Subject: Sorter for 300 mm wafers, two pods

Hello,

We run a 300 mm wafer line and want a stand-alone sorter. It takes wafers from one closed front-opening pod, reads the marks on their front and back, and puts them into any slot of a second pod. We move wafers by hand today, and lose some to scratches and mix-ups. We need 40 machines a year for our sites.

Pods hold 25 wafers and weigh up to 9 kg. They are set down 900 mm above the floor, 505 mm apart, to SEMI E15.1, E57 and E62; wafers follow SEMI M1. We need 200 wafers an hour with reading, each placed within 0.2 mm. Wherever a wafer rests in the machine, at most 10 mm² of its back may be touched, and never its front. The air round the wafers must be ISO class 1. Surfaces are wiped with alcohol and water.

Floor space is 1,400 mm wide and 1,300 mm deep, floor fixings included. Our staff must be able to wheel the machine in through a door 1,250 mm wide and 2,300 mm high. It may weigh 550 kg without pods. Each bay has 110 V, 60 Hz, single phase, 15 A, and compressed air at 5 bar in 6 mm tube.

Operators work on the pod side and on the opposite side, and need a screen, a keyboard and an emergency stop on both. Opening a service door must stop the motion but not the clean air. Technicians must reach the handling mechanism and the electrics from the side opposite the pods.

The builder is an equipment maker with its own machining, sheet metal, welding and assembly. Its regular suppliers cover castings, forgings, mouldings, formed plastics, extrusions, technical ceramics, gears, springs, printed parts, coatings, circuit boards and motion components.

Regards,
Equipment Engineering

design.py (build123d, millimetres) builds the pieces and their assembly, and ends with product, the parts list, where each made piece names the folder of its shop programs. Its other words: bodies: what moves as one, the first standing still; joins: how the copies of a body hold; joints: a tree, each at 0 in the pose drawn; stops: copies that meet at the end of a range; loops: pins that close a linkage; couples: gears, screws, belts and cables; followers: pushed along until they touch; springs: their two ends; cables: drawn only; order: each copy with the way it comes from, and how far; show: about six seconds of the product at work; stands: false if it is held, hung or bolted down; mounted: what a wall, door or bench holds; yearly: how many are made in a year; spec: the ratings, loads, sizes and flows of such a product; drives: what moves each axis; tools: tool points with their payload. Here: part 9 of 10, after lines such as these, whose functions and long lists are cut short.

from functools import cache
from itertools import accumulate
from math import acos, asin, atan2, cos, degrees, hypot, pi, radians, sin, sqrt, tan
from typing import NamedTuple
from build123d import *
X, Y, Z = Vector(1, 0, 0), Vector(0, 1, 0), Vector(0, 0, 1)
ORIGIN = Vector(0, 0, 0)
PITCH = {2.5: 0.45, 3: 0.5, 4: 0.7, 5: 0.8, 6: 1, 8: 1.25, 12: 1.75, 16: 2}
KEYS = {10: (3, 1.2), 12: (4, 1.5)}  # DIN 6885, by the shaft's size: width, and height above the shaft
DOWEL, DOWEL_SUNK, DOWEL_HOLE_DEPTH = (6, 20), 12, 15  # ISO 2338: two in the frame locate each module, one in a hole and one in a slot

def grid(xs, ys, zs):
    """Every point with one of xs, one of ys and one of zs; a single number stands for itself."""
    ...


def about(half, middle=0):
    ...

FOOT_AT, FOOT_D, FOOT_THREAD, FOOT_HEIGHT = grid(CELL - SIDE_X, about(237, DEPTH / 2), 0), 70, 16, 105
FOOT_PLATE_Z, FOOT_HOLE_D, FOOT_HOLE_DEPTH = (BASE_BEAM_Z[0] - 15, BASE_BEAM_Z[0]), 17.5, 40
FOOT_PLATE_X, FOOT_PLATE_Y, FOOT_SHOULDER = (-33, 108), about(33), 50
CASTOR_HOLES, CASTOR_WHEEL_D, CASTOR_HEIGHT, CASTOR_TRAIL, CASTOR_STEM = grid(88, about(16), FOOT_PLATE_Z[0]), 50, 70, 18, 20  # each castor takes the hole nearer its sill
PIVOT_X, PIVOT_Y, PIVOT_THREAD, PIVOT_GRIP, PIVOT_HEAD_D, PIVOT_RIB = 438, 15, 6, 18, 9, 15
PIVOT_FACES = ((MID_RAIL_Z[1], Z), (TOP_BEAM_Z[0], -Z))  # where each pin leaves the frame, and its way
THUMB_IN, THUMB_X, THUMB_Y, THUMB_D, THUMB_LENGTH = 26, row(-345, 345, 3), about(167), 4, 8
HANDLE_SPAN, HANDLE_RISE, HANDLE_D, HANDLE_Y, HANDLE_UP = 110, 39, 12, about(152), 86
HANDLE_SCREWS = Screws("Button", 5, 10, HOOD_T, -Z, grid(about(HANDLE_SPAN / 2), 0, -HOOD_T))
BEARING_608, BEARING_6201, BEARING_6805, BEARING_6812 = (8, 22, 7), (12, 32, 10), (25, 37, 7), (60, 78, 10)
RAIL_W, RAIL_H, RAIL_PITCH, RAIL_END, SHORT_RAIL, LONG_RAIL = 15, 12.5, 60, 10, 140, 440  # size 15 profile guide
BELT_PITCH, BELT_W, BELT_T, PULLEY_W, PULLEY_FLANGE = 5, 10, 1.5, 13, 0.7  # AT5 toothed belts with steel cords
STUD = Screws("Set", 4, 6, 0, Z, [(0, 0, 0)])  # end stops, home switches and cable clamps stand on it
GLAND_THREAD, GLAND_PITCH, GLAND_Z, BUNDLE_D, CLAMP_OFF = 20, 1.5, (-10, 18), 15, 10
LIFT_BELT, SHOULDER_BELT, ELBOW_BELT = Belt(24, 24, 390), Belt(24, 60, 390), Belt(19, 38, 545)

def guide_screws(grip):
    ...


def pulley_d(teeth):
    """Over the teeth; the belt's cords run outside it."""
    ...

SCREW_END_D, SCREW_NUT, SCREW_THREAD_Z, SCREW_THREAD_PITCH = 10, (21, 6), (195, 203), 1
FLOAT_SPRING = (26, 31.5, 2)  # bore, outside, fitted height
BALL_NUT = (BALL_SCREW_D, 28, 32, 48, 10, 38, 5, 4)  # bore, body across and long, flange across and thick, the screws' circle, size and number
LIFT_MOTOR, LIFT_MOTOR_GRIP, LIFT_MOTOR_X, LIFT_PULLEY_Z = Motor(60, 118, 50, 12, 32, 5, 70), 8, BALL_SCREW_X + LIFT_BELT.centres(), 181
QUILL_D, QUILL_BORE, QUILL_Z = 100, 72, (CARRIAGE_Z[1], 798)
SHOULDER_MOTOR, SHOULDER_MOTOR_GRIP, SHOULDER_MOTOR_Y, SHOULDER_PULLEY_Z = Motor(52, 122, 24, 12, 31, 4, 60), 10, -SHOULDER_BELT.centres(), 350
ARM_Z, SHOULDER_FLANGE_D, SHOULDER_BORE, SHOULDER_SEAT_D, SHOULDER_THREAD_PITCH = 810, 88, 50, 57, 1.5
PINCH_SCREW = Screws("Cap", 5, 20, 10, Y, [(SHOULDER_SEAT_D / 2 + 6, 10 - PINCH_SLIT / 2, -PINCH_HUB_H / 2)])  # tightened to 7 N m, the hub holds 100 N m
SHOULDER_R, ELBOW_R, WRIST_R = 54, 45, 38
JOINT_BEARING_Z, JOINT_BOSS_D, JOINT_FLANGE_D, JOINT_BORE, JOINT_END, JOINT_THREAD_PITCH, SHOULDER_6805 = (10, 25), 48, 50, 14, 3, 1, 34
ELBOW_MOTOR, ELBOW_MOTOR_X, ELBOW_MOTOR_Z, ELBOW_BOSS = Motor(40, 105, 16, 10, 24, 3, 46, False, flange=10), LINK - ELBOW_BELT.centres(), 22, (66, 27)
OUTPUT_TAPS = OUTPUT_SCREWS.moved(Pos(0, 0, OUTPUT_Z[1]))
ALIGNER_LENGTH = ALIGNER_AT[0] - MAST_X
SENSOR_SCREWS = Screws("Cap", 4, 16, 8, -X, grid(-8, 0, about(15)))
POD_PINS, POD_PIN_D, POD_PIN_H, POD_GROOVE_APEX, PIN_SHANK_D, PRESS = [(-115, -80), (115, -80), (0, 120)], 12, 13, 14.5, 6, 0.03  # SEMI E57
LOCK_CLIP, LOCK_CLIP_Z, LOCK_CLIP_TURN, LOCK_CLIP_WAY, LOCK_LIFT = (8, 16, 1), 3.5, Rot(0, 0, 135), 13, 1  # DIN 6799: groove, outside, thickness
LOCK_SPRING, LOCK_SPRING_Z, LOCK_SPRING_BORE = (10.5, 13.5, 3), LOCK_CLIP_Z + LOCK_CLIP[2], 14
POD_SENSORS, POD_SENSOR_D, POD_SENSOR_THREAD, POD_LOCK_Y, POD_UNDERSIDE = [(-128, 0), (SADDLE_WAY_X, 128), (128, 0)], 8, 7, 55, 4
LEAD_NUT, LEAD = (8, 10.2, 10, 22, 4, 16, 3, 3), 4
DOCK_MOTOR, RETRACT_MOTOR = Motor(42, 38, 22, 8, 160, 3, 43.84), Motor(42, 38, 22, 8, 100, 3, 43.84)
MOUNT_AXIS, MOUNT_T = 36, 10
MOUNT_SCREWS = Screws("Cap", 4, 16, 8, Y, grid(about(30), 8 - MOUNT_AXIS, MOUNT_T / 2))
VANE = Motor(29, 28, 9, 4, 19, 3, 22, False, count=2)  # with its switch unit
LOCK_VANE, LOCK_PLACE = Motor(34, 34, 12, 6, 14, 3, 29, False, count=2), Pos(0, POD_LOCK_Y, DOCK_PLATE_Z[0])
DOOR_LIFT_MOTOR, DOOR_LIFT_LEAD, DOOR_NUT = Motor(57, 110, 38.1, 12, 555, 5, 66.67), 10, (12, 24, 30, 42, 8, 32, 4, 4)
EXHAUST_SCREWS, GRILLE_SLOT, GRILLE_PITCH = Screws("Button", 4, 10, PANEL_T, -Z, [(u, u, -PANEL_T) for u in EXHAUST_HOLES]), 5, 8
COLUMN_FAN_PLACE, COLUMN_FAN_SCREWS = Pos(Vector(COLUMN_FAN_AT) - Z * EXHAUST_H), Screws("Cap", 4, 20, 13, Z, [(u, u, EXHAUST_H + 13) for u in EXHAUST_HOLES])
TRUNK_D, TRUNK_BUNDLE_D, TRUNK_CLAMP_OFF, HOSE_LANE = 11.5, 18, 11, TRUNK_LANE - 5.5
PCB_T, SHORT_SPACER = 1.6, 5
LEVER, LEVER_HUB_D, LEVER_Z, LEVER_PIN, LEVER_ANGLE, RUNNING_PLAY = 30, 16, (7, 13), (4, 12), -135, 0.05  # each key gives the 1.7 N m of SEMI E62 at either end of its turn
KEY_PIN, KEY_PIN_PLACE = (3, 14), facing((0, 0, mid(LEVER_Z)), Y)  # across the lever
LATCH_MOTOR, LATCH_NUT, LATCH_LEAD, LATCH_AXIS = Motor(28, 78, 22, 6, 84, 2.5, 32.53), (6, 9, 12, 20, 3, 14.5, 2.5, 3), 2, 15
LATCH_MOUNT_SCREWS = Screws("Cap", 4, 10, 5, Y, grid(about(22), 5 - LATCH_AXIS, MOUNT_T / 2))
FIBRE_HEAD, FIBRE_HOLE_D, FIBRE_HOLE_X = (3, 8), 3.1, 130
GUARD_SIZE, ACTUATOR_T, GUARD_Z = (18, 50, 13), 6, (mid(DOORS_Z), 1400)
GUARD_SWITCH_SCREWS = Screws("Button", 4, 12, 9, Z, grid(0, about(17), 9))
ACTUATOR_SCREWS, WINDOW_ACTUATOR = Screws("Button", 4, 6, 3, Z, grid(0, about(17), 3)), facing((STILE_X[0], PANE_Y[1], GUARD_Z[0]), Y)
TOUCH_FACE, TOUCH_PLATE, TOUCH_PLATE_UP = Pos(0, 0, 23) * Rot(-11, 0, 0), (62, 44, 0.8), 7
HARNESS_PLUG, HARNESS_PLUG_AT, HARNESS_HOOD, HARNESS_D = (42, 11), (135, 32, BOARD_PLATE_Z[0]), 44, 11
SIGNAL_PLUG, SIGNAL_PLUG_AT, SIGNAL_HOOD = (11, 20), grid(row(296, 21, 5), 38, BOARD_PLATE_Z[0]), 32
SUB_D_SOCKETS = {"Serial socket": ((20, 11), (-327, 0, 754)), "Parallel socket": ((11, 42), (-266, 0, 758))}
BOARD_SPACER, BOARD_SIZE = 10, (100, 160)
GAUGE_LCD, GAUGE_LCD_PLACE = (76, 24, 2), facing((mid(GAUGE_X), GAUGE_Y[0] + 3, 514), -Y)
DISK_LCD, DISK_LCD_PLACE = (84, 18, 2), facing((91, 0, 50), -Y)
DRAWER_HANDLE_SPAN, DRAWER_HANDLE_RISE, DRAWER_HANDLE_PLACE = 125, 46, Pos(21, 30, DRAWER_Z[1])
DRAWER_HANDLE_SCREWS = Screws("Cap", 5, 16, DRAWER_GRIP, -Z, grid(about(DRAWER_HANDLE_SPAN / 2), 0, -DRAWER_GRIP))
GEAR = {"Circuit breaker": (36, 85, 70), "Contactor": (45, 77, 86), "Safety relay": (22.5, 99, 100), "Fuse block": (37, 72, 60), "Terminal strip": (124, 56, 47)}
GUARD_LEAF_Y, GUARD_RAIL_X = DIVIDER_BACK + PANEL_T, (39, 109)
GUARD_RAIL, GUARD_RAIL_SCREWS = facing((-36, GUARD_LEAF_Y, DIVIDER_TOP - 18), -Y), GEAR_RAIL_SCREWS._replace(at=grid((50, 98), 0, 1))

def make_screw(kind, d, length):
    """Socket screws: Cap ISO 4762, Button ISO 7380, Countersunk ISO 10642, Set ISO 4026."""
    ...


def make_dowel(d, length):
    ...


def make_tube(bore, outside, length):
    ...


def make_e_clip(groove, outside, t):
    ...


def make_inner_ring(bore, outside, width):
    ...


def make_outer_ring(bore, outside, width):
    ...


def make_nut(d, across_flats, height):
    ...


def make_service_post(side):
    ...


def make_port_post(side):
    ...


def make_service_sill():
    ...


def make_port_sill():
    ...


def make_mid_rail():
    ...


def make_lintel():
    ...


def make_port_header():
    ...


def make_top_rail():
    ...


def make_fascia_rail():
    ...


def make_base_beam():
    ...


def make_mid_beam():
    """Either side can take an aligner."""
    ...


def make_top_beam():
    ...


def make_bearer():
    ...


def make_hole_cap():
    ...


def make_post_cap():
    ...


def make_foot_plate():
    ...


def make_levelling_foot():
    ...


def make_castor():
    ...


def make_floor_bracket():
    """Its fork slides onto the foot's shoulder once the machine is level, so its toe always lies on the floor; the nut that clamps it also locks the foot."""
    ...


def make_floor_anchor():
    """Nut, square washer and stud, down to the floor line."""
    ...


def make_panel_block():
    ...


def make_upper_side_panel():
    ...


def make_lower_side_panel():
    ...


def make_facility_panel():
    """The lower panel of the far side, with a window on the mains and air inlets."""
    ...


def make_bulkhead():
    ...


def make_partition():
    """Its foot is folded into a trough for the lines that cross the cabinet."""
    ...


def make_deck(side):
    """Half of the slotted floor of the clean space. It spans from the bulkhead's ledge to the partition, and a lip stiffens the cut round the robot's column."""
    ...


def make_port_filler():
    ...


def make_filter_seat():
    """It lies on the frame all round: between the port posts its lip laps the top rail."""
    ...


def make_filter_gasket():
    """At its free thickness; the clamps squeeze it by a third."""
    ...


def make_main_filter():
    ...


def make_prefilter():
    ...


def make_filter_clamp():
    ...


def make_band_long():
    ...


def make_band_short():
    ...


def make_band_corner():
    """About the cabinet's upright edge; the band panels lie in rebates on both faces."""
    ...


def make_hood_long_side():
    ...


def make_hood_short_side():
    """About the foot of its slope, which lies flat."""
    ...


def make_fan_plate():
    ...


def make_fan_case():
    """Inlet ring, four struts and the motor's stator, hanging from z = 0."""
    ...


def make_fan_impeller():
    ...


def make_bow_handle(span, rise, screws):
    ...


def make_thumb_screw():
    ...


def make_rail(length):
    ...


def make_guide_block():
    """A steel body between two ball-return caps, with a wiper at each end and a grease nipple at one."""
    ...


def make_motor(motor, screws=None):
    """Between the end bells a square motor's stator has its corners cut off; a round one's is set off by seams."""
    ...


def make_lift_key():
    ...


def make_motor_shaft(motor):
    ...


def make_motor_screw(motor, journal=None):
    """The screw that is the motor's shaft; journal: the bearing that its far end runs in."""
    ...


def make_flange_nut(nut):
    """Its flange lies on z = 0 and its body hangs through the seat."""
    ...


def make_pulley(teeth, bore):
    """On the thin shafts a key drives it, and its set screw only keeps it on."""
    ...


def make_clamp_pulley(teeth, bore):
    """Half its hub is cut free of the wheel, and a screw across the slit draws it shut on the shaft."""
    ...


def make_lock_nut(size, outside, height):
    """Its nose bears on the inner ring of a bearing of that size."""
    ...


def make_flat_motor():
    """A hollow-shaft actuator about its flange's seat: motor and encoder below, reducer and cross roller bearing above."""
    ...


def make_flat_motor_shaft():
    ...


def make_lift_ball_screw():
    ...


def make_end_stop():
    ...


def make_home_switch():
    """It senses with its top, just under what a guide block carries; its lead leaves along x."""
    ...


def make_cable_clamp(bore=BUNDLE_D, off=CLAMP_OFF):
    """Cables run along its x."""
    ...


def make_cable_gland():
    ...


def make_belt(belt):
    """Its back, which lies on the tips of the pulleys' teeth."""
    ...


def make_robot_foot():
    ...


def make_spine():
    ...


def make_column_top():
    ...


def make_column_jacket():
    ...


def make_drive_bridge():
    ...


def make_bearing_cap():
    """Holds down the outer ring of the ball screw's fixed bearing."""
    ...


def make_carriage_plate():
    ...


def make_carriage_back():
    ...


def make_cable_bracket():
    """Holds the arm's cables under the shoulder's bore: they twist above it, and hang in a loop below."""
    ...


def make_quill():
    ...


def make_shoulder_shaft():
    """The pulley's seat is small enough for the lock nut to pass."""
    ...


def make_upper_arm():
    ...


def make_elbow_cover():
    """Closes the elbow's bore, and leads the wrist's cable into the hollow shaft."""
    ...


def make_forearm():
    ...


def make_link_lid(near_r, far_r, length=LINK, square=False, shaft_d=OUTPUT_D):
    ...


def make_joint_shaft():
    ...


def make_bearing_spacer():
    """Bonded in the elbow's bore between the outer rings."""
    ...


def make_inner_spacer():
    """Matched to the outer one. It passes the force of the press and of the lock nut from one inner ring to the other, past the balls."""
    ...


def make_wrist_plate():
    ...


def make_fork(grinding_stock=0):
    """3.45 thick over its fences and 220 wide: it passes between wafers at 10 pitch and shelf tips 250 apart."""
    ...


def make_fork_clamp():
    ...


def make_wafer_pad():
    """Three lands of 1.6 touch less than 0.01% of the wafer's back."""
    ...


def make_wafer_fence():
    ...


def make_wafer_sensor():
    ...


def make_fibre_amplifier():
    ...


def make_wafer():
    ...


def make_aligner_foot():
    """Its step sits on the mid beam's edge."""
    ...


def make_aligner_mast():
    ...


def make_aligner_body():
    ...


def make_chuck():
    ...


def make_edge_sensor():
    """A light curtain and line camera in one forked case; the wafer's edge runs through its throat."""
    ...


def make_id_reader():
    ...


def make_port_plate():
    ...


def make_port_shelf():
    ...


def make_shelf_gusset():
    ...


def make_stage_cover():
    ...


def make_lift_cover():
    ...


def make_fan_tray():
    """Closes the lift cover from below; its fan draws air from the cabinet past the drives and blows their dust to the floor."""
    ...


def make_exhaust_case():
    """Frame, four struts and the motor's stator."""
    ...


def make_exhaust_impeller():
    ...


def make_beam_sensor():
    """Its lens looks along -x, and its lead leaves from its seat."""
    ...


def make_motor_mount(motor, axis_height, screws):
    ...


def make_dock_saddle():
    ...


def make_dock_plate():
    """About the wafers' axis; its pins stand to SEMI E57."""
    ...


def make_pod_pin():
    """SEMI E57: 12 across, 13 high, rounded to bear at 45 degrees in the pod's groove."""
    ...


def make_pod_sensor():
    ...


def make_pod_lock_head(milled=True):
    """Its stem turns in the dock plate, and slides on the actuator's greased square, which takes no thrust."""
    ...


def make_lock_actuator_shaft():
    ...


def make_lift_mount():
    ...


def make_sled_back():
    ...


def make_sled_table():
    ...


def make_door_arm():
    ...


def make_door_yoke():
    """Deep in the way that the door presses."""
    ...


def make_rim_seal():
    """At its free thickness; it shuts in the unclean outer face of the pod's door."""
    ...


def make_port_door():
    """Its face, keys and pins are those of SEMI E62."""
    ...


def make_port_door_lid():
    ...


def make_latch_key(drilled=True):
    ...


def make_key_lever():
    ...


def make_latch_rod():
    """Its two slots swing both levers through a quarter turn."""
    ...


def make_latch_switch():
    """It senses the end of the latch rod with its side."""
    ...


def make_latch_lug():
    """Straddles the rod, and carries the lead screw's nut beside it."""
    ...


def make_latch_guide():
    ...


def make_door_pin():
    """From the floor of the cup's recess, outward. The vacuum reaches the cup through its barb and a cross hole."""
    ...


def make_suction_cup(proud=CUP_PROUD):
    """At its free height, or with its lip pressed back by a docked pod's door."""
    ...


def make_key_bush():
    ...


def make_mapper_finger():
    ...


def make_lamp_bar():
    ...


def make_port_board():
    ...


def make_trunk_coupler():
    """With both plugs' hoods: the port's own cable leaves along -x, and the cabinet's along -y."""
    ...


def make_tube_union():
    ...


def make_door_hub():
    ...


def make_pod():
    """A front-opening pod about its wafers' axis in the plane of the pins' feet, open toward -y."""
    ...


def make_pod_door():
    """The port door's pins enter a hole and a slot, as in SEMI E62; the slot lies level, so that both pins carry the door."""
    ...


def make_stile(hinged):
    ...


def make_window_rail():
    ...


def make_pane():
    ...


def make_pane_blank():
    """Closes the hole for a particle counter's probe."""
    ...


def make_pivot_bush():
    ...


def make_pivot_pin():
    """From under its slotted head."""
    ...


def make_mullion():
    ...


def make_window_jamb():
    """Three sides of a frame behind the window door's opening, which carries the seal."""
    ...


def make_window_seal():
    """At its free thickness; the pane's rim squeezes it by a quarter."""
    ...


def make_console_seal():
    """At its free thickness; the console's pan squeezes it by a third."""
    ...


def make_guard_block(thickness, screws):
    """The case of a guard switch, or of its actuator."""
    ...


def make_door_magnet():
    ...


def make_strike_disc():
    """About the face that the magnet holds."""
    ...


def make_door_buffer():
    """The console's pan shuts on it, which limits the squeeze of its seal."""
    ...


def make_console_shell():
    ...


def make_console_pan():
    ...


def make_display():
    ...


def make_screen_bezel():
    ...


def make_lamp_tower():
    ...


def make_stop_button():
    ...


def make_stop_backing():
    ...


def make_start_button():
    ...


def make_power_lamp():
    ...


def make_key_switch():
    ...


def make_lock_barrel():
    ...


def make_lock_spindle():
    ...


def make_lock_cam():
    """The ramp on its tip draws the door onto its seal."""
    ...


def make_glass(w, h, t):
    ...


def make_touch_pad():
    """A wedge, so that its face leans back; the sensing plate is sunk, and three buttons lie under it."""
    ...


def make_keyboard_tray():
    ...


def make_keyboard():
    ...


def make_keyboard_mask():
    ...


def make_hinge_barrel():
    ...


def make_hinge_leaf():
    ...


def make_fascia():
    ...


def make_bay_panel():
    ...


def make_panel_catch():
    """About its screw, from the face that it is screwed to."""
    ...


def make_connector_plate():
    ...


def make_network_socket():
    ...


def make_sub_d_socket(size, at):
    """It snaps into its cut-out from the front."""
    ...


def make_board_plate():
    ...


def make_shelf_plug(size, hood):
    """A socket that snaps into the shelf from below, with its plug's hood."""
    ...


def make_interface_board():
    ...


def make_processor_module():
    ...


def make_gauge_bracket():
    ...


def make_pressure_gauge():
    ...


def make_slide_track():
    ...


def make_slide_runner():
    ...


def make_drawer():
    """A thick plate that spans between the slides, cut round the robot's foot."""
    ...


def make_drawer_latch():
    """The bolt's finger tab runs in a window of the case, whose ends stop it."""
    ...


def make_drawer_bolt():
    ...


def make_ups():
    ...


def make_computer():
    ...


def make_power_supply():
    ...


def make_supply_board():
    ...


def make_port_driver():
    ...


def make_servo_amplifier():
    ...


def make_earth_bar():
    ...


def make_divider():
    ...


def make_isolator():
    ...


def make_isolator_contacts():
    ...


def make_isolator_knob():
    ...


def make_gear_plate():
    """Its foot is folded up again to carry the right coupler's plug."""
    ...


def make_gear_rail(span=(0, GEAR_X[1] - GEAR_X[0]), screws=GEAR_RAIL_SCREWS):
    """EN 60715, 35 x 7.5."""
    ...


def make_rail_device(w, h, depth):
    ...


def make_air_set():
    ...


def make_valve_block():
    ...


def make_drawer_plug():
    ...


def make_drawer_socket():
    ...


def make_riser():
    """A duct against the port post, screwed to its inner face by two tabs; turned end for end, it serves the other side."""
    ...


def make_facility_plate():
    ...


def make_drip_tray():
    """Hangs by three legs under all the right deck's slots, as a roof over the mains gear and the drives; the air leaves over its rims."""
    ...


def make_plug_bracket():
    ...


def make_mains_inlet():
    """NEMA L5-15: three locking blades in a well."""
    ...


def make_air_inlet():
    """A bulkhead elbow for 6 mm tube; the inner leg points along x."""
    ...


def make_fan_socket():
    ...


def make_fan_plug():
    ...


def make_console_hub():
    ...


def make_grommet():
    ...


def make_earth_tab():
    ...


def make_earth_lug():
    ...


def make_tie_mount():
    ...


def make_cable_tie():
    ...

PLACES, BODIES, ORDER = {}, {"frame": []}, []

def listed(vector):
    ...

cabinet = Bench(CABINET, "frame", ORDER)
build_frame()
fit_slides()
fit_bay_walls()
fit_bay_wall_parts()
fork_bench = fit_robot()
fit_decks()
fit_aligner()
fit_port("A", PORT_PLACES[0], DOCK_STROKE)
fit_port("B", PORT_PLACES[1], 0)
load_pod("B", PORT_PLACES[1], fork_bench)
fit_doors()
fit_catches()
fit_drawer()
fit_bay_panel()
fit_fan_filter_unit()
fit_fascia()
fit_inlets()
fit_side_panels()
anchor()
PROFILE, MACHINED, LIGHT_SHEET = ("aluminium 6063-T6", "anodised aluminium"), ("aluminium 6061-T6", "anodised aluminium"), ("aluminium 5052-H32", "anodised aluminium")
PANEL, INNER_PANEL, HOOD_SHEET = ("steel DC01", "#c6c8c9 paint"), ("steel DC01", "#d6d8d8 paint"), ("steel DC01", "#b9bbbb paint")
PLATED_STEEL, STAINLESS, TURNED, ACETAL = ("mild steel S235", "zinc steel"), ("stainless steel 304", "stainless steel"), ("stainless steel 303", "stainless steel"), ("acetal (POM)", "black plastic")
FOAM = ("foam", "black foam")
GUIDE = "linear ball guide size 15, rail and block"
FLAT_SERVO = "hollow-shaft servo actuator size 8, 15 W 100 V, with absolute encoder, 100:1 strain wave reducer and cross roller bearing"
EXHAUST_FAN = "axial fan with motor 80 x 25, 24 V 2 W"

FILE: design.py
ISOLATOR = "rotary isolator switch, lockable, with detents at off and on"


def thread(d, start, run, pitch=None, male=False):
    return {"male": male, "d": d, "pitch": pitch or PITCH[d], "from": listed(Vector(start)), "to": listed(Vector(start) + run)}


def pivot_threads(face, way):
    return [thread(PIVOT_THREAD, p, way * -PIVOT_GRIP) for p in grid(about(PIVOT_X), PIVOT_Y, face)]


def made(stuff, **words):
    return {"material": stuff[0], "finish": stuff[1], **words}


def bought(name, finish, grams, *tapped_for, **words):
    threads = [thread(s.d, Vector(p) - s.out * s.grip, s.out * (s.grip - s.length - 1.5 * PITCH[s.d])) for s in tapped_for for p in s.at]
    return {"bought": name, "finish": finish, "grams": grams, **({"threads": threads} if threads else {}), **words}


def bought_pulley(teeth, bore, grams):
    return bought(f"toothed pulley AT5, {teeth} teeth without backlash, bore {bore}" + " with keyway" * (bore in KEYS), "aluminium", grams, threads=[thread(4, (bore / 2, 0, (PULLEY_W + 1) / 2), X * ((pulley_d(teeth) - bore) / 2))])


def bought_belt(belt, grams):
    return bought(f"toothed belt AT5 with steel cords, {BELT_W} wide, {belt.length} long, 700 N", "black rubber", grams, material="rubber")


def bought_control(name, finish, grams, d):
    return bought(name, finish, grams, threads=[thread(d, ORIGIN, Z * -28, pitch=1, male=True)])


def bought_on_stud(name, finish, grams, **words):
    return bought(name, finish, grams, threads=[thread(STUD.d, ORIGIN, Z * -STUD.length, male=True)], **words)


def air_flow(bar, bore, start, end, datum=Location()):
    bench = cabinet.on(place=datum)
    return {"of": "air", "bar": bar, "in": bench.point(start), "out": bench.point(end), "bore": bore}


def with_folders(pieces):
    return {name: words if "bought" in words else {"folder": name.lower().replace(" ", "_"), **words} for name, words in pieces.items()}


def placed(piece, shape):
    return [place * shape for place in PLACES[piece]]


if __name__ == "__main__":
    assembly = Compound(children=[
        *placed("Service post left", make_service_post(-1)),  # Service post left
        *placed("Service post right", make_service_post(1)),  # Service post right
        *placed("Port post left", make_port_post(-1)),  # Port post left
        *placed("Port post right", make_port_post(1)),  # Port post right
        *placed("Service sill", make_service_sill()),  # Service sill
        *placed("Port sill", make_port_sill()),  # Port sill
        *placed("Mid rail", make_mid_rail()),  # Mid rail
        *placed("Lintel", make_lintel()),  # Lintel
        *placed("Port header", make_port_header()),  # Port header
        *placed("Top rail", make_top_rail()),  # Top rail
        *placed("Fascia rail", make_fascia_rail()),  # Fascia rail
        *placed("Base beam", make_base_beam()),  # Base beam
        *placed("Mid beam", make_mid_beam()),  # Mid beam
        *placed("Top beam", make_top_beam()),  # Top beam
        *placed("Bearer", make_bearer()),  # Bearer
        *placed("Hole cap", make_hole_cap()),  # Hole cap
        *placed("Post cap", make_post_cap()),  # Post cap
        *placed("Dowel", make_dowel(*DOWEL)),  # Dowel
        *placed("Foot plate", make_foot_plate()),  # Foot plate
        *placed("Levelling foot", make_levelling_foot()),  # Levelling foot
        *placed("Foot nut", make_nut(FOOT_THREAD, 24, FOOT_THREAD / 2)),  # Foot nut
        *placed("Castor", make_castor()),  # Castor
        *placed("Floor bracket", make_floor_bracket()),  # Floor bracket
        *placed("Floor anchor", make_floor_anchor()),  # Floor anchor
        *placed("Panel block", make_panel_block()),  # Panel block
        *placed("Upper side panel", make_upper_side_panel()),  # Upper side panel
        *placed("Lower side panel", make_lower_side_panel()),  # Lower side panel
        *placed("Facility panel", make_facility_panel()),  # Facility panel
        *placed("Bulkhead", make_bulkhead()),  # Bulkhead
        *placed("Partition", make_partition()),  # Partition
        *placed("Deck left", make_deck(-1)),  # Deck left
        *placed("Deck right", make_deck(1)),  # Deck right
        *placed("Port filler", make_port_filler()),  # Port filler
        *placed("Filter seat", make_filter_seat()),  # Filter seat
        *placed("Filter gasket", make_filter_gasket()),  # Filter gasket
        *placed("Main filter", make_main_filter()),  # Main filter
        *placed("Prefilter", make_prefilter()),  # Prefilter
        *placed("Filter clamp", make_filter_clamp()),  # Filter clamp
        *placed("Band long", make_band_long()),  # Band long
        *placed("Band short", make_band_short()),  # Band short
        *placed("Band corner", make_band_corner()),  # Band corner
        *placed("Hood long side", make_hood_long_side()),  # Hood long side
        *placed("Hood short side", make_hood_short_side()),  # Hood short side
        *placed("Fan plate", make_fan_plate()),  # Fan plate
        *placed("Fan case", make_fan_case()),  # Fan case
        *placed("Fan impeller", make_fan_impeller()),  # Fan impeller
        *placed("Hood handle", make_bow_handle(HANDLE_SPAN, HANDLE_RISE, HANDLE_SCREWS)),  # Hood handle
        *placed("Thumb screw", make_thumb_screw()),  # Thumb screw
        *placed("Long rail", make_rail(LONG_RAIL)),  # Long rail
        *placed("Short rail", make_rail(SHORT_RAIL)),  # Short rail
        *placed("Guide block", make_guide_block()),  # Guide block
        *placed("Bearing 608 outer ring", make_outer_ring(*BEARING_608)),  # Bearing 608 outer ring
        *placed("Bearing 608 inner ring", make_inner_ring(*BEARING_608)),  # Bearing 608 inner ring
        *placed("Bearing 6201 outer ring", make_outer_ring(*BEARING_6201)),  # Bearing 6201 outer ring
        *placed("Bearing 6201 inner ring", make_inner_ring(*BEARING_6201)),  # Bearing 6201 inner ring
        *placed("Bearing 6805 outer ring", make_outer_ring(*BEARING_6805)),  # Bearing 6805 outer ring
        *placed("Bearing 6805 inner ring", make_inner_ring(*BEARING_6805)),  # Bearing 6805 inner ring
        *placed("Bearing 6812 outer ring", make_outer_ring(*BEARING_6812)),  # Bearing 6812 outer ring
        *placed("Bearing 6812 inner ring", make_inner_ring(*BEARING_6812)),  # Bearing 6812 inner ring
        *placed("Pulley 19", make_pulley(ELBOW_BELT.pinion, ELBOW_MOTOR.shaft_d)),  # Pulley 19
        *placed("Pulley 24", make_pulley(LIFT_BELT.pinion, LIFT_MOTOR.shaft_d)),  # Pulley 24
        *placed("Pulley 38", make_pulley(ELBOW_BELT.wheel, BEARING_6805[0])),  # Pulley 38
        *placed("Pulley 60", make_clamp_pulley(SHOULDER_BELT.wheel, SHOULDER_SEAT_D)),  # Pulley 60
        *placed("Screw pulley", make_pulley(LIFT_BELT.wheel, SCREW_END_D)),  # Screw pulley
        *placed("Lift belt", make_belt(LIFT_BELT)),  # Lift belt
        *placed("Shoulder belt", make_belt(SHOULDER_BELT)),  # Shoulder belt
        *placed("Elbow belt", make_belt(ELBOW_BELT)),  # Elbow belt
        *placed("Lift motor", make_motor(LIFT_MOTOR)),  # Lift motor
        *placed("Lift motor shaft", make_motor_shaft(LIFT_MOTOR)),  # Lift motor shaft
        *placed("Lift ball screw", make_lift_ball_screw()),  # Lift ball screw
        *placed("Lift ball nut", make_flange_nut(BALL_NUT)),  # Lift ball nut
        *placed("Lift key", make_lift_key()),  # Lift key
        *placed("Shoulder motor", make_motor(SHOULDER_MOTOR)),  # Shoulder motor
        *placed("Shoulder motor shaft", make_motor_shaft(SHOULDER_MOTOR)),  # Shoulder motor shaft
        *placed("Elbow motor", make_motor(ELBOW_MOTOR)),  # Elbow motor
        *placed("Elbow motor shaft", make_motor_shaft(ELBOW_MOTOR)),  # Elbow motor shaft
        *placed("Flat motor", make_flat_motor()),  # Flat motor
        *placed("Flat motor shaft", make_flat_motor_shaft()),  # Flat motor shaft
        *placed("Shoulder lock nut", make_lock_nut(BEARING_6812, 70, 8)),  # Shoulder lock nut
        *placed("Joint lock nut", make_lock_nut(BEARING_6805, 33, 6)),  # Joint lock nut
        *placed("Screw lock nut", make_lock_nut(BEARING_6201, *SCREW_NUT)),  # Screw lock nut
        *placed("Float spring", make_tube(*FLOAT_SPRING)),  # Float spring
        *placed("End stop", make_end_stop()),  # End stop
        *placed("Home switch", make_home_switch()),  # Home switch
        *placed("Cable clamp", make_cable_clamp()),  # Cable clamp
        *placed("Trunk clamp", make_cable_clamp(TRUNK_BUNDLE_D, TRUNK_CLAMP_OFF)),  # Trunk clamp
        *placed("Cable gland", make_cable_gland()),  # Cable gland
        *placed("Robot foot", make_robot_foot()),  # Robot foot
        *placed("Spine", make_spine()),  # Spine
        *placed("Column top", make_column_top()),  # Column top
        *placed("Column jacket", make_column_jacket()),  # Column jacket
        *placed("Drive bridge", make_drive_bridge()),  # Drive bridge
        *placed("Bearing cap", make_bearing_cap()),  # Bearing cap
        *placed("Carriage plate", make_carriage_plate()),  # Carriage plate
        *placed("Carriage back", make_carriage_back()),  # Carriage back
        *placed("Cable bracket", make_cable_bracket()),  # Cable bracket
        *placed("Quill", make_quill()),  # Quill

        *placed("Shoulder shaft", make_shoulder_shaft()),  # Shoulder shaft
        *placed("Upper arm", make_upper_arm()),  # Upper arm
        *placed("Upper arm lid", make_link_lid(SHOULDER_R, ELBOW_R, shaft_d=JOINT_FLANGE_D)),  # Upper arm lid
        *placed("Elbow cover", make_elbow_cover()),  # Elbow cover
        *placed("Forearm", make_forearm()),  # Forearm
        *placed("Forearm lid", make_link_lid(ELBOW_R, WRIST_R)),  # Forearm lid
        *placed("Joint shaft", make_joint_shaft()),  # Joint shaft
        *placed("Bearing spacer", make_bearing_spacer()),  # Bearing spacer
        *placed("Inner spacer", make_inner_spacer()),  # Inner spacer
        *placed("Wrist plate", make_wrist_plate()),  # Wrist plate
        *placed("Fork", make_fork()),  # Fork
        *placed("Fork clamp", make_fork_clamp()),  # Fork clamp
        *placed("Wafer pad", make_wafer_pad()),  # Wafer pad
        *placed("Wafer fence", make_wafer_fence()),  # Wafer fence
        *placed("Wafer sensor", make_wafer_sensor()),  # Wafer sensor
        *placed("Fibre amplifier", make_fibre_amplifier()),  # Fibre amplifier
        *placed("Wafer", make_wafer()),  # Wafer
        *placed("Aligner mast", make_aligner_mast()),  # Aligner mast
        *placed("Aligner foot", make_aligner_foot()),  # Aligner foot
        *placed("Aligner body", make_aligner_body()),  # Aligner body
        *placed("Aligner lid", make_link_lid(ELBOW_R, ELBOW_R, ALIGNER_LENGTH, square=True)),  # Aligner lid
        *placed("Chuck", make_chuck()),  # Chuck
        *placed("Edge sensor", make_edge_sensor()),  # Edge sensor
        *placed("ID reader", make_id_reader()),  # ID reader
        *placed("Port plate", make_port_plate()),  # Port plate
        *placed("Port shelf", make_port_shelf()),  # Port shelf
        *placed("Shelf gusset", make_shelf_gusset()),  # Shelf gusset
        *placed("Stage cover", make_stage_cover()),  # Stage cover
        *placed("Lift cover", make_lift_cover()),  # Lift cover
        *placed("Fan tray", make_fan_tray()),  # Fan tray
        *placed("Exhaust case", make_exhaust_case()),  # Exhaust case
        *placed("Exhaust impeller", make_exhaust_impeller()),  # Exhaust impeller
        *placed("Beam sensor", make_beam_sensor()),  # Beam sensor
        *placed("Motor mount", make_motor_mount(DOCK_MOTOR, MOUNT_AXIS, MOUNT_SCREWS)),  # Motor mount
        *placed("Latch motor mount", make_motor_mount(LATCH_MOTOR, LATCH_AXIS, LATCH_MOUNT_SCREWS)),  # Latch motor mount
        *placed("Dock saddle", make_dock_saddle()),  # Dock saddle
        *placed("Dock plate", make_dock_plate()),  # Dock plate
        *placed("Pod pin", make_pod_pin()),  # Pod pin
        *placed("Pod sensor", make_pod_sensor()),  # Pod sensor
        *placed("Pod lock head", make_pod_lock_head()),  # Pod lock head
        *placed("Pod lock spring", make_tube(*LOCK_SPRING)),  # Pod lock spring
        *placed("Pod lock clip", make_e_clip(*LOCK_CLIP)),  # Pod lock clip
        *placed("Lift mount", make_lift_mount()),  # Lift mount
        *placed("Sled back", make_sled_back()),  # Sled back
        *placed("Sled table", make_sled_table()),  # Sled table
        *placed("Door arm", make_door_arm()),  # Door arm
        *placed("Door yoke", make_door_yoke()),  # Door yoke
        *placed("Port door", make_port_door()),  # Port door
        *placed("Port door lid", make_port_door_lid()),  # Port door lid
        *placed("Rim seal", make_rim_seal()),  # Rim seal
        *placed("Latch key", make_latch_key()),  # Latch key
        *placed("Key bush", make_key_bush()),  # Key bush
        *placed("Key lever", make_key_lever()),  # Key lever
        *placed("Lever pin", make_dowel(*LEVER_PIN)),  # Lever pin
        *placed("Key pin", make_dowel(KEY_PIN[0] + PRESS, KEY_PIN[1])),  # Key pin
        *placed("Latch rod", make_latch_rod()),  # Latch rod
        *placed("Latch lug", make_latch_lug()),  # Latch lug
        *placed("Latch guide", make_latch_guide()),  # Latch guide
        *placed("Latch switch", make_latch_switch()),  # Latch switch
        *placed("Door pin", make_door_pin()),  # Door pin
        *placed("Suction cup", make_suction_cup()),  # Suction cup
        *placed("Suction cup on pod", make_suction_cup(0)),  # Suction cup on pod
        *placed("Mapper finger", make_mapper_finger()),  # Mapper finger
        *placed("Mapper fibre head", make_dowel(*FIBRE_HEAD)),  # Mapper fibre head
        *placed("Lamp bar", make_lamp_bar()),  # Lamp bar
        *placed("Port board", make_port_board()),  # Port board
        *placed("Tube union", make_tube_union()),  # Tube union
        *placed("Trunk coupler", make_trunk_coupler()),  # Trunk coupler
        *placed("Door hub", make_door_hub()),  # Door hub
        *placed("Dock motor", make_motor(DOCK_MOTOR)),  # Dock motor
        *placed("Dock screw", make_motor_screw(DOCK_MOTOR)),  # Dock screw
        *placed("Retract motor", make_motor(RETRACT_MOTOR)),  # Retract motor
        *placed("Retract screw", make_motor_screw(RETRACT_MOTOR)),  # Retract screw
        *placed("Lead nut", make_flange_nut(LEAD_NUT)),  # Lead nut
        *placed("Latch motor", make_motor(LATCH_MOTOR)),  # Latch motor
        *placed("Latch screw", make_motor_screw(LATCH_MOTOR)),  # Latch screw
        *placed("Latch nut", make_flange_nut(LATCH_NUT)),  # Latch nut
        *placed("Door lift motor", make_motor(DOOR_LIFT_MOTOR)),  # Door lift motor
        *placed("Door lift screw", make_motor_screw(DOOR_LIFT_MOTOR, BEARING_608)),  # Door lift screw
        *placed("Door lift nut", make_flange_nut(DOOR_NUT)),  # Door lift nut
        *placed("Vane actuator", make_motor(VANE)),  # Vane actuator
        *placed("Vane actuator shaft", make_motor_shaft(VANE)),  # Vane actuator shaft
        *placed("Lock actuator", make_motor(LOCK_VANE)),  # Lock actuator
        *placed("Lock actuator shaft", make_lock_actuator_shaft()),  # Lock actuator shaft
        *placed("Pod", make_pod()),  # Pod
        *placed("Pod door", make_pod_door()),  # Pod door
        *placed("Latch stile", make_stile(False)),  # Latch stile
        *placed("Hinge stile", make_stile(True)),  # Hinge stile
        *placed("Window rail", make_window_rail()),  # Window rail
        *placed("Pane", make_pane()),  # Pane
        *placed("Pane blank", make_pane_blank()),  # Pane blank
        *placed("Pivot bush", make_pivot_bush()),  # Pivot bush
        *placed("Pivot pin", make_pivot_pin()),  # Pivot pin
        *placed("Mullion", make_mullion()),  # Mullion
        *placed("Window jamb", make_window_jamb()),  # Window jamb
        *placed("Window seal", make_window_seal()),  # Window seal
        *placed("Console seal", make_console_seal()),  # Console seal
        *placed("Guard switch", make_guard_block(GUARD_SIZE[2], GUARD_SWITCH_SCREWS)),  # Guard switch
        *placed("Guard actuator", make_guard_block(ACTUATOR_T, ACTUATOR_SCREWS)),  # Guard actuator
        *placed("Door magnet", make_door_magnet()),  # Door magnet
        *placed("Strike disc", make_strike_disc()),  # Strike disc
        *placed("Door buffer", make_door_buffer()),  # Door buffer
        *placed("Console shell", make_console_shell()),  # Console shell
        *placed("Console pan", make_console_pan()),  # Console pan
        *placed("Display", make_display()),  # Display
        *placed("Screen bezel", make_screen_bezel()),  # Screen bezel
        *placed("Lamp tower", make_lamp_tower()),  # Lamp tower
        *placed("Stop button", make_stop_button()),  # Stop button
        *placed("Stop backing", make_stop_backing()),  # Stop backing
        *placed("Start button", make_start_button()),  # Start button
        *placed("Power lamp", make_power_lamp()),  # Power lamp
        *placed("Key switch", make_key_switch()),  # Key switch
        *placed("Ring nut M22", make_nut(22, 27, 4)),  # Ring nut M22
        *placed("Ring nut M16", make_nut(16, 19, 4)),  # Ring nut M16
        *placed("Lock barrel", make_lock_barrel()),  # Lock barrel
        *placed("Lock spindle", make_lock_spindle()),  # Lock spindle
        *placed("Lock cam", make_lock_cam()),  # Lock cam
        *placed("Touch pad", make_touch_pad()),  # Touch pad
        *placed("Touch plate", make_glass(*TOUCH_PLATE)),  # Touch plate
        *placed("Keyboard tray", make_keyboard_tray()),  # Keyboard tray
        *placed("Keyboard", make_keyboard()),  # Keyboard
        *placed("Keyboard mask", make_keyboard_mask()),  # Keyboard mask
        *placed("Hinge barrel", make_hinge_barrel()),  # Hinge barrel
        *placed("Hinge leaf", make_hinge_leaf()),  # Hinge leaf
        *placed("Fascia", make_fascia()),  # Fascia
        *placed("Bay panel", make_bay_panel()),  # Bay panel
        *placed("Panel catch", make_panel_catch()),  # Panel catch
        *placed("Connector plate", make_connector_plate()),  # Connector plate
        *placed("Network socket", make_network_socket()),  # Network socket
        *placed("Serial socket", make_sub_d_socket(*SUB_D_SOCKETS["Serial socket"])),  # Serial socket
        *placed("Parallel socket", make_sub_d_socket(*SUB_D_SOCKETS["Parallel socket"])),  # Parallel socket
        *placed("Board plate", make_board_plate()),  # Board plate
        *placed("Harness plug", make_shelf_plug(HARNESS_PLUG, HARNESS_HOOD)),  # Harness plug
        *placed("Signal plug", make_shelf_plug(SIGNAL_PLUG, SIGNAL_HOOD)),  # Signal plug
        *placed("Interface board", make_interface_board()),  # Interface board
        *placed("Processor module", make_processor_module()),  # Processor module
        *placed("Board spacer", make_tube(3.2, 6, BOARD_SPACER)),  # Board spacer
        *placed("Short spacer", make_tube(3.2, 6, SHORT_SPACER)),  # Short spacer
        *placed("Gauge bracket", make_gauge_bracket()),  # Gauge bracket
        *placed("Pressure gauge", make_pressure_gauge()),  # Pressure gauge
        *placed("Gauge display", make_glass(*GAUGE_LCD)),  # Gauge display
        *placed("Slide track", make_slide_track()),  # Slide track
        *placed("Slide runner", make_slide_runner()),  # Slide runner
        *placed("Drawer", make_drawer()),  # Drawer
        *placed("Drawer handle", make_bow_handle(DRAWER_HANDLE_SPAN, DRAWER_HANDLE_RISE, DRAWER_HANDLE_SCREWS)),  # Drawer handle
        *placed("UPS", make_ups()),  # UPS
        *placed("Computer", make_computer()),  # Computer
        *placed("Disk display", make_glass(*DISK_LCD)),  # Disk display
        *placed("Power supply", make_power_supply()),  # Power supply
        *placed("Supply board", make_supply_board()),  # Supply board
        *placed("Port driver", make_port_driver()),  # Port driver
        *placed("Servo amplifier", make_servo_amplifier()),  # Servo amplifier
        *placed("Earth bar", make_earth_bar()),  # Earth bar
        *placed("Divider", make_divider()),  # Divider
        *placed("Isolator", make_isolator()),  # Isolator
        *placed("Isolator knob", make_isolator_knob()),  # Isolator knob
        *placed("Isolator contacts", make_isolator_contacts()),  # Isolator contacts
        *placed("Gear plate", make_gear_plate()),  # Gear plate
        *placed("Gear rail", make_gear_rail()),  # Gear rail
        *placed("Short gear rail", make_gear_rail(GUARD_RAIL_X, GUARD_RAIL_SCREWS)),  # Short gear rail
        *placed("Circuit breaker", make_rail_device(*GEAR["Circuit breaker"])),  # Circuit breaker
        *placed("Contactor", make_rail_device(*GEAR["Contactor"])),  # Contactor
        *placed("Safety relay", make_rail_device(*GEAR["Safety relay"])),  # Safety relay
        *placed("Fuse block", make_rail_device(*GEAR["Fuse block"])),  # Fuse block
        *placed("Terminal strip", make_rail_device(*GEAR["Terminal strip"])),  # Terminal strip
        *placed("Air set", make_air_set()),  # Air set
        *placed("Valve block", make_valve_block()),  # Valve block
        *placed("Drawer latch", make_drawer_latch()),  # Drawer latch
        *placed("Drawer bolt", make_drawer_bolt()),  # Drawer bolt
        *placed("Drawer plug", make_drawer_plug()),  # Drawer plug
        *placed("Drawer socket", make_drawer_socket()),  # Drawer socket
        *placed("Riser", make_riser()),  # Riser
        *placed("Facility plate", make_facility_plate()),  # Facility plate
        *placed("Drip tray", make_drip_tray()),  # Drip tray
        *placed("Plug bracket", make_plug_bracket()),  # Plug bracket
        *placed("Mains inlet", make_mains_inlet()),  # Mains inlet
        *placed("Air inlet", make_air_inlet()),  # Air inlet
        *placed("Fan socket", make_fan_socket()),  # Fan socket
        *placed("Fan plug", make_fan_plug()),  # Fan plug
        *placed("Console hub", make_console_hub()),  # Console hub
        *placed("Grommet", make_grommet()),  # Grommet
        *placed("Earth lug", make_earth_lug()),  # Earth lug
        *placed("Earth tab", make_earth_tab()),  # Earth tab
        *placed("Tie mount", make_tie_mount()),  # Tie mount
        *placed("Cable tie", make_cable_tie()),  # Cable tie
        *placed("Button screw M3x8", make_screw("Button", 3, 8)),  # Button screw M3x8
        *placed("Button screw M3x12", make_screw("Button", 3, 12)),  # Button screw M3x12
        *placed("Button screw M3x16", make_screw("Button", 3, 16)),  # Button screw M3x16
        *placed("Button screw M4x6", make_screw("Button", 4, 6)),  # Button screw M4x6
        *placed("Button screw M4x10", make_screw("Button", 4, 10)),  # Button screw M4x10
        *placed("Button screw M4x12", make_screw("Button", 4, 12)),  # Button screw M4x12
        *placed("Button screw M4x16", make_screw("Button", 4, 16)),  # Button screw M4x16
        *placed("Button screw M4x25", make_screw("Button", 4, 25)),  # Button screw M4x25
        *placed("Button screw M5x10", make_screw("Button", 5, 10)),  # Button screw M5x10
        *placed("Button screw M5x12", make_screw("Button", 5, 12)),  # Button screw M5x12
        *placed("Button screw M5x16", make_screw("Button", 5, 16)),  # Button screw M5x16
        *placed("Cap screw M2.5x8", make_screw("Cap", 2.5, 8)),  # Cap screw M2.5x8
        *placed("Cap screw M2.5x16", make_screw("Cap", 2.5, 16)),  # Cap screw M2.5x16
        *placed("Cap screw M3x10", make_screw("Cap", 3, 10)),  # Cap screw M3x10
        *placed("Cap screw M3x12", make_screw("Cap", 3, 12)),  # Cap screw M3x12
        *placed("Cap screw M3x16", make_screw("Cap", 3, 16)),  # Cap screw M3x16
        *placed("Cap screw M4x10", make_screw("Cap", 4, 10)),  # Cap screw M4x10
        *placed("Cap screw M4x12", make_screw("Cap", 4, 12)),  # Cap screw M4x12
        *placed("Cap screw M4x16", make_screw("Cap", 4, 16)),  # Cap screw M4x16
        *placed("Cap screw M4x20", make_screw("Cap", 4, 20)),  # Cap screw M4x20
        *placed("Cap screw M4x25", make_screw("Cap", 4, 25)),  # Cap screw M4x25
        *placed("Cap screw M5x16", make_screw("Cap", 5, 16)),  # Cap screw M5x16
        *placed("Cap screw M5x20", make_screw("Cap", 5, 20)),  # Cap screw M5x20
        *placed("Cap screw M5x25", make_screw("Cap", 5, 25)),  # Cap screw M5x25
        *placed("Cap screw M6x20", make_screw("Cap", 6, 20)),  # Cap screw M6x20
        *placed("Cap screw M6x25", make_screw("Cap", 6, 25)),  # Cap screw M6x25
        *placed("Cap screw M8x20", make_screw("Cap", 8, 20)),  # Cap screw M8x20
        *placed("Cap screw M8x25", make_screw("Cap", 8, 25)),  # Cap screw M8x25
        *placed("Countersunk screw M3x8", make_screw("Countersunk", 3, 8)),  # Countersunk screw M3x8
        *placed("Countersunk screw M4x16", make_screw("Countersunk", 4, 16)),  # Countersunk screw M4x16
        *placed("Set screw M3x4", make_screw("Set", 3, 4)),  # Set screw M3x4
        *placed("Set screw M4x6", make_screw("Set", 4, 6)),  # Set screw M4x6
        *placed("Set screw M6x16", make_screw("Set", 6, 16)),  # Set screw M6x16
    ])

product = {
    "name": "300 mm wafer sorter",
    "yearly": 40,
    "pieces": with_folders({
        "Service post left": made(PROFILE),
        "Service post right": made(PROFILE),
        "Port post left": made(PROFILE),
        "Port post right": made(PROFILE),
        "Service sill": made(PROFILE),
        "Port sill": made(PROFILE),
        "Mid rail": made(PROFILE, threads=pivot_threads(*PIVOT_FACES[0])),
        "Lintel": made(PROFILE, threads=pivot_threads(*PIVOT_FACES[1])),
        "Port header": made(PROFILE),
        "Top rail": made(PROFILE),
        "Fascia rail": made(PROFILE),
        "Base beam": made(PROFILE),
        "Mid beam": made(PROFILE),
        "Top beam": made(PROFILE),
        "Bearer": made(PLATED_STEEL),
        "Hole cap": bought("push-in cover cap for a 14 mm hole", "black plastic", 0.6, material="PA6"),
        "Post cap": bought("push-in end cap for profile 45 x 90", "grey plastic", 14, material="PA6"),
        "Dowel": {"bought": "ISO2338 6x20"},
        "Foot plate": made(PLATED_STEEL, threads=[thread(FOOT_THREAD, at, Z * (FOOT_PLATE_Z[1] - FOOT_PLATE_Z[0])) for at in [(0, 0, FOOT_PLATE_Z[0]), *CASTOR_HOLES]]),
        "Levelling foot": bought("levelling foot M16 x 55, pad 70", "black plastic", 340, threads=[thread(FOOT_THREAD, (0, 0, FOOT_HEIGHT), Z * (FOOT_SHOULDER - FOOT_HEIGHT), male=True)], material="stainless steel 304"),
        "Foot nut": {"bought": "ISO4035 M16"},
        "Castor": bought("heavy-duty swivel machine castor 50 mm with M16 stem, 300 kg", "zinc steel", 650, threads=[thread(FOOT_THREAD, ORIGIN, Z * CASTOR_STEM, male=True)]),
        "Floor bracket": made(PLATED_STEEL),
        "Floor anchor": bought("floor anchor M12 with nut and square washer", "zinc steel", 65),
        "Panel block": made(MACHINED),
        "Upper side panel": made(PANEL),
        "Lower side panel": made(("steel DC01", "#b4b7bb paint")),
        "Facility panel": made(("steel DC01", "#b4b7bb paint")),
        "Bulkhead": made(INNER_PANEL),
        "Partition": made(INNER_PANEL),
        "Deck left": made(STAINLESS),
        "Deck right": made(STAINLESS),
        "Port filler": made(PANEL),
        "Filter seat": made(("steel DC01", "#55585a paint")),
        "Filter gasket": made(FOAM),
        "Main filter": bought("U16 mini-pleat filter 960 x 470 x 90, aluminium frame", "white plastic", 7500, material="aluminium 6063-T6"),
        "Prefilter": bought("G4 prefilter panel 796 x 476 x 20 with face grid", "#d8d8d4 plastic", 1400, material="aluminium 6063-T6"),
        "Filter clamp": made(STAINLESS),
        "Band long": made(HOOD_SHEET),
        "Band short": made(HOOD_SHEET),
        "Band corner": made(("aluminium 6061-T6", "#cdcfd0 paint")),
        "Hood long side": made(HOOD_SHEET),
        "Hood short side": made(HOOD_SHEET),
        "Fan plate": made(HOOD_SHEET),
        "Fan case": bought("EC centrifugal fan motor module 225, 115 V 100 W", "black plastic", 1700),
        "Fan impeller": bought("EC centrifugal fan motor module 225, 115 V 100 W", "dark grey plastic", 900),
        "Hood handle": bought("bow handle 110 x 45, M5", "aluminium", 52, HANDLE_SCREWS),
        "Thumb screw": bought("knurled thumb screw M4 x 8", "black plastic", 4, threads=[thread(THUMB_D, ORIGIN, Z * -THUMB_LENGTH, male=True)], material="stainless steel 304"),
        "Long rail": bought(GUIDE, "steel", 550),
        "Short rail": bought(GUIDE, "steel", 175),
        "Guide block": bought(GUIDE, "steel", 150, guide_screws(0)),
        "Bearing 608 outer ring": {"bought": "BEARING 608"},
        "Bearing 608 inner ring": {"bought": "BEARING 608"},
        "Bearing 6201 outer ring": {"bought": "BEARING 6201"},
        "Bearing 6201 inner ring": {"bought": "BEARING 6201"},
        "Bearing 6805 outer ring": {"bought": "BEARING 6805"},
        "Bearing 6805 inner ring": {"bought": "BEARING 6805"},
        "Bearing 6812 outer ring": bought("thin-section ball bearing 6812, 60 x 78 x 10, sealed", "steel", 65),
        "Bearing 6812 inner ring": bought("thin-section ball bearing 6812, 60 x 78 x 10, sealed", "steel", 40),
        "Pulley 19": bought_pulley(ELBOW_BELT.pinion, ELBOW_MOTOR.shaft_d, 20),
        "Pulley 24": bought_pulley(LIFT_BELT.pinion, LIFT_MOTOR.shaft_d, 32),
        "Pulley 38": bought_pulley(ELBOW_BELT.wheel, BEARING_6805[0], 74),
        "Pulley 60": bought(f"toothed pulley AT5, {SHOULDER_BELT.wheel} teeth without backlash, bore {SHOULDER_SEAT_D} with slit clamping hub", "aluminium", 250, PINCH_SCREW),
        "Screw pulley": bought_pulley(LIFT_BELT.wheel, SCREW_END_D, 33),
        "Lift belt": bought_belt(LIFT_BELT, 13),
        "Shoulder belt": bought_belt(SHOULDER_BELT, 13),
        "Elbow belt": bought_belt(ELBOW_BELT, 18),
        "Lift motor": bought("servo motor 200 W 100 V, flange 60, with keyed shaft, absolute encoder and spring brake", "black paint", 1500, LIFT_MOTOR.taps()),
        "Lift motor shaft": bought("servo motor 200 W 100 V, flange 60, with keyed shaft, absolute encoder and spring brake", "steel", 42),
        "Lift ball screw": bought("ball screw 16 x 5 with flange nut, ends machined", "steel", 900, threads=[thread(BEARING_6201[0], Z * SCREW_THREAD_Z[0], Z * (SCREW_THREAD_Z[1] - SCREW_THREAD_Z[0]), SCREW_THREAD_PITCH, male=True)]),
        "Lift ball nut": bought("ball screw 16 x 5 with flange nut, ends machined", "steel", 210),
        "Lift key": bought("parallel key DIN 6885 A 3 x 3 x 12", "steel", 0.8),
        "Shoulder motor": bought("servo motor 50 W 100 V, flange 52, with keyed shaft, absolute encoder and 50:1 strain wave reducer", "black paint", 750, SHOULDER_MOTOR.taps()),
        "Shoulder motor shaft": bought("servo motor 50 W 100 V, flange 52, with keyed shaft, absolute encoder and 50:1 strain wave reducer", "steel", 40),
        "Elbow motor": bought("servo motor 30 W 100 V, flange 40, with keyed shaft, absolute encoder and 50:1 strain wave reducer", "black paint", 470, ELBOW_MOTOR.taps()),
        "Elbow motor shaft": bought("servo motor 30 W 100 V, flange 40, with keyed shaft, absolute encoder and 50:1 strain wave reducer", "steel", 24),
        "Flat motor": bought(FLAT_SERVO, "black paint", 330),
        "Flat motor shaft": bought(FLAT_SERVO, "steel", 100, OUTPUT_TAPS),
        "Shoulder lock nut": bought("self-locking bearing lock nut M60 x 1.5, thin", "steel", 60, threads=[thread(60, ORIGIN, Z * 8, SHOULDER_THREAD_PITCH)]),
        "Joint lock nut": bought("self-locking bearing lock nut M25 x 1, thin", "steel", 16, threads=[thread(25, ORIGIN, Z * 6, JOINT_THREAD_PITCH)]),
        "Screw lock nut": bought("self-locking bearing lock nut M12 x 1", "steel", 9, threads=[thread(BEARING_6201[0], ORIGIN, Z * SCREW_NUT[1], SCREW_THREAD_PITCH)]),
        "Float spring": bought("bearing preload wave spring for a 32 bore, 0.4 thick, free height 3.5, 40 N/mm", "steel", 0.8, material="spring steel"),
        "End stop": bought_on_stud("stop pin 8 x 16 with polyurethane sleeve, M4", "black plastic", 4),
        "Home switch": bought_on_stud("inductive proximity switch 10 x 10, M4 stud, 24 V", "#d98a2b plastic", 8),
        "Cable clamp": bought_on_stud("screw-in cable clamp for a 15 mm bundle, M4", "black plastic", 2, material="PA6"),
        "Trunk clamp": bought_on_stud("screw-in cable clamp for an 18 mm bundle, M4", "black plastic", 2.5, material="PA6"),
        "Cable gland": bought("cable gland M20 x 1.5 with multiple insert", "grey plastic", 9, material="PA6", threads=[thread(GLAND_THREAD, ORIGIN, Z * GLAND_Z[0], GLAND_PITCH, male=True)]),
        "Robot foot": made(MACHINED),
        "Spine": made(MACHINED),
        "Column top": made(MACHINED),
        "Column jacket": made(STAINLESS),
        "Drive bridge": made(MACHINED),
        "Bearing cap": made(STAINLESS),
        "Carriage plate": made(MACHINED),
        "Carriage back": made(MACHINED),
        "Cable bracket": made(STAINLESS),
        "Quill": made(MACHINED),
        "Shoulder shaft": made(STAINLESS, threads=[thread(60, (0, 0, QUILL_Z[0] + 2), Z * (SHOULDER_PULLEY_Z + PULLEY_W - QUILL_Z[0] - 2), SHOULDER_THREAD_PITCH, male=True)]),
        "Upper arm": made(MACHINED),
        "Upper arm lid": made(LIGHT_SHEET),
        "Elbow cover": made(MACHINED),
        "Forearm": made(MACHINED),
        "Forearm lid": made(LIGHT_SHEET),
        "Joint shaft": made(TURNED, threads=[thread(25, (0, 0, JOINT_END), Z * (JOINT_BEARING_Z[0] + 1 - JOINT_END), JOINT_THREAD_PITCH, male=True)]),
        "Bearing spacer": made(TURNED),
        "Inner spacer": made(TURNED),
        "Wrist plate": made(MACHINED),
        "Fork": made(("ceramic Al2O3", "#f1eee4 plastic")),
        "Fork clamp": made(STAINLESS),
        "Wafer pad": made(("PEEK ESD", "black plastic")),
        "Wafer fence": made(("PEEK ESD", "black plastic")),
        "Wafer sensor": bought("flat reflective optical fibre head 20 x 12 x 2", "stainless steel", 2),
        "Fibre amplifier": bought("optical fibre amplifier, 24 V 1 W", "black plastic", 25, material="PC"),
        "Wafer": bought("silicon wafer 300 mm", "#5a5f6e paint", 128, material="crystal silicon", prop=True),
        "Aligner mast": made(MACHINED),
        "Aligner foot": made(MACHINED),
        "Aligner body": made(MACHINED),
        "Aligner lid": made(LIGHT_SHEET),
        "Chuck": made(MACHINED),
        "Edge sensor": bought("through-beam CCD line sensor 28 mm, 24 V 2 W", "black paint", 190, SENSOR_SCREWS),
        "ID reader": bought("wafer ID reading camera with lens and lights, 24 V 6 W", "black paint", 380, SENSOR_SCREWS),
        "Port plate": made(MACHINED),
        "Port shelf": made(MACHINED),
        "Shelf gusset": made(MACHINED),
        "Stage cover": made(("steel DC01", "#d9d8d0 paint")),
        "Lift cover": made(PANEL),
        "Fan tray": made(PANEL),
        "Exhaust case": bought(EXHAUST_FAN, "black plastic", 60, EXHAUST_SCREWS, COLUMN_FAN_SCREWS, material="PBT-GF30"),
        "Exhaust impeller": bought(EXHAUST_FAN, "black plastic", 30, material="PBT-GF30"),
        "Beam sensor": bought("flat through-beam photoelectric sensor 21 x 12 x 8, 24 V", "black plastic", 4),
        "Motor mount": made(MACHINED),
        "Latch motor mount": made(MACHINED),
        "Dock saddle": made(MACHINED),
        "Dock plate": made(MACHINED),
        "Pod pin": made(TURNED),
        "Pod sensor": bought("plunger switch M8, 24 V", "stainless steel", 4, threads=[thread(POD_SENSOR_D, ORIGIN, Z * -POD_SENSOR_THREAD, male=True)]),
        "Pod lock head": made(TURNED),
        "Pod lock spring": bought("crest-to-crest wave spring for a 14 bore, free height 5, 12 N/mm", "stainless steel", 0.4, material="stainless spring steel 301"),
        "Pod lock clip": {"bought": "DIN6799 8"},
        "Lift mount": made(MACHINED),
        "Sled back": made(MACHINED),
        "Sled table": made(MACHINED),
        "Door arm": made(PLATED_STEEL),
        "Door yoke": made(MACHINED),
        "Port door": made(MACHINED),
        "Port door lid": made(LIGHT_SHEET),
        "Rim seal": made(FOAM),
        "Latch key": made(("stainless steel 17-4PH", "stainless steel")),
        "Key bush": made(("PEEK", "#b9a98c plastic")),
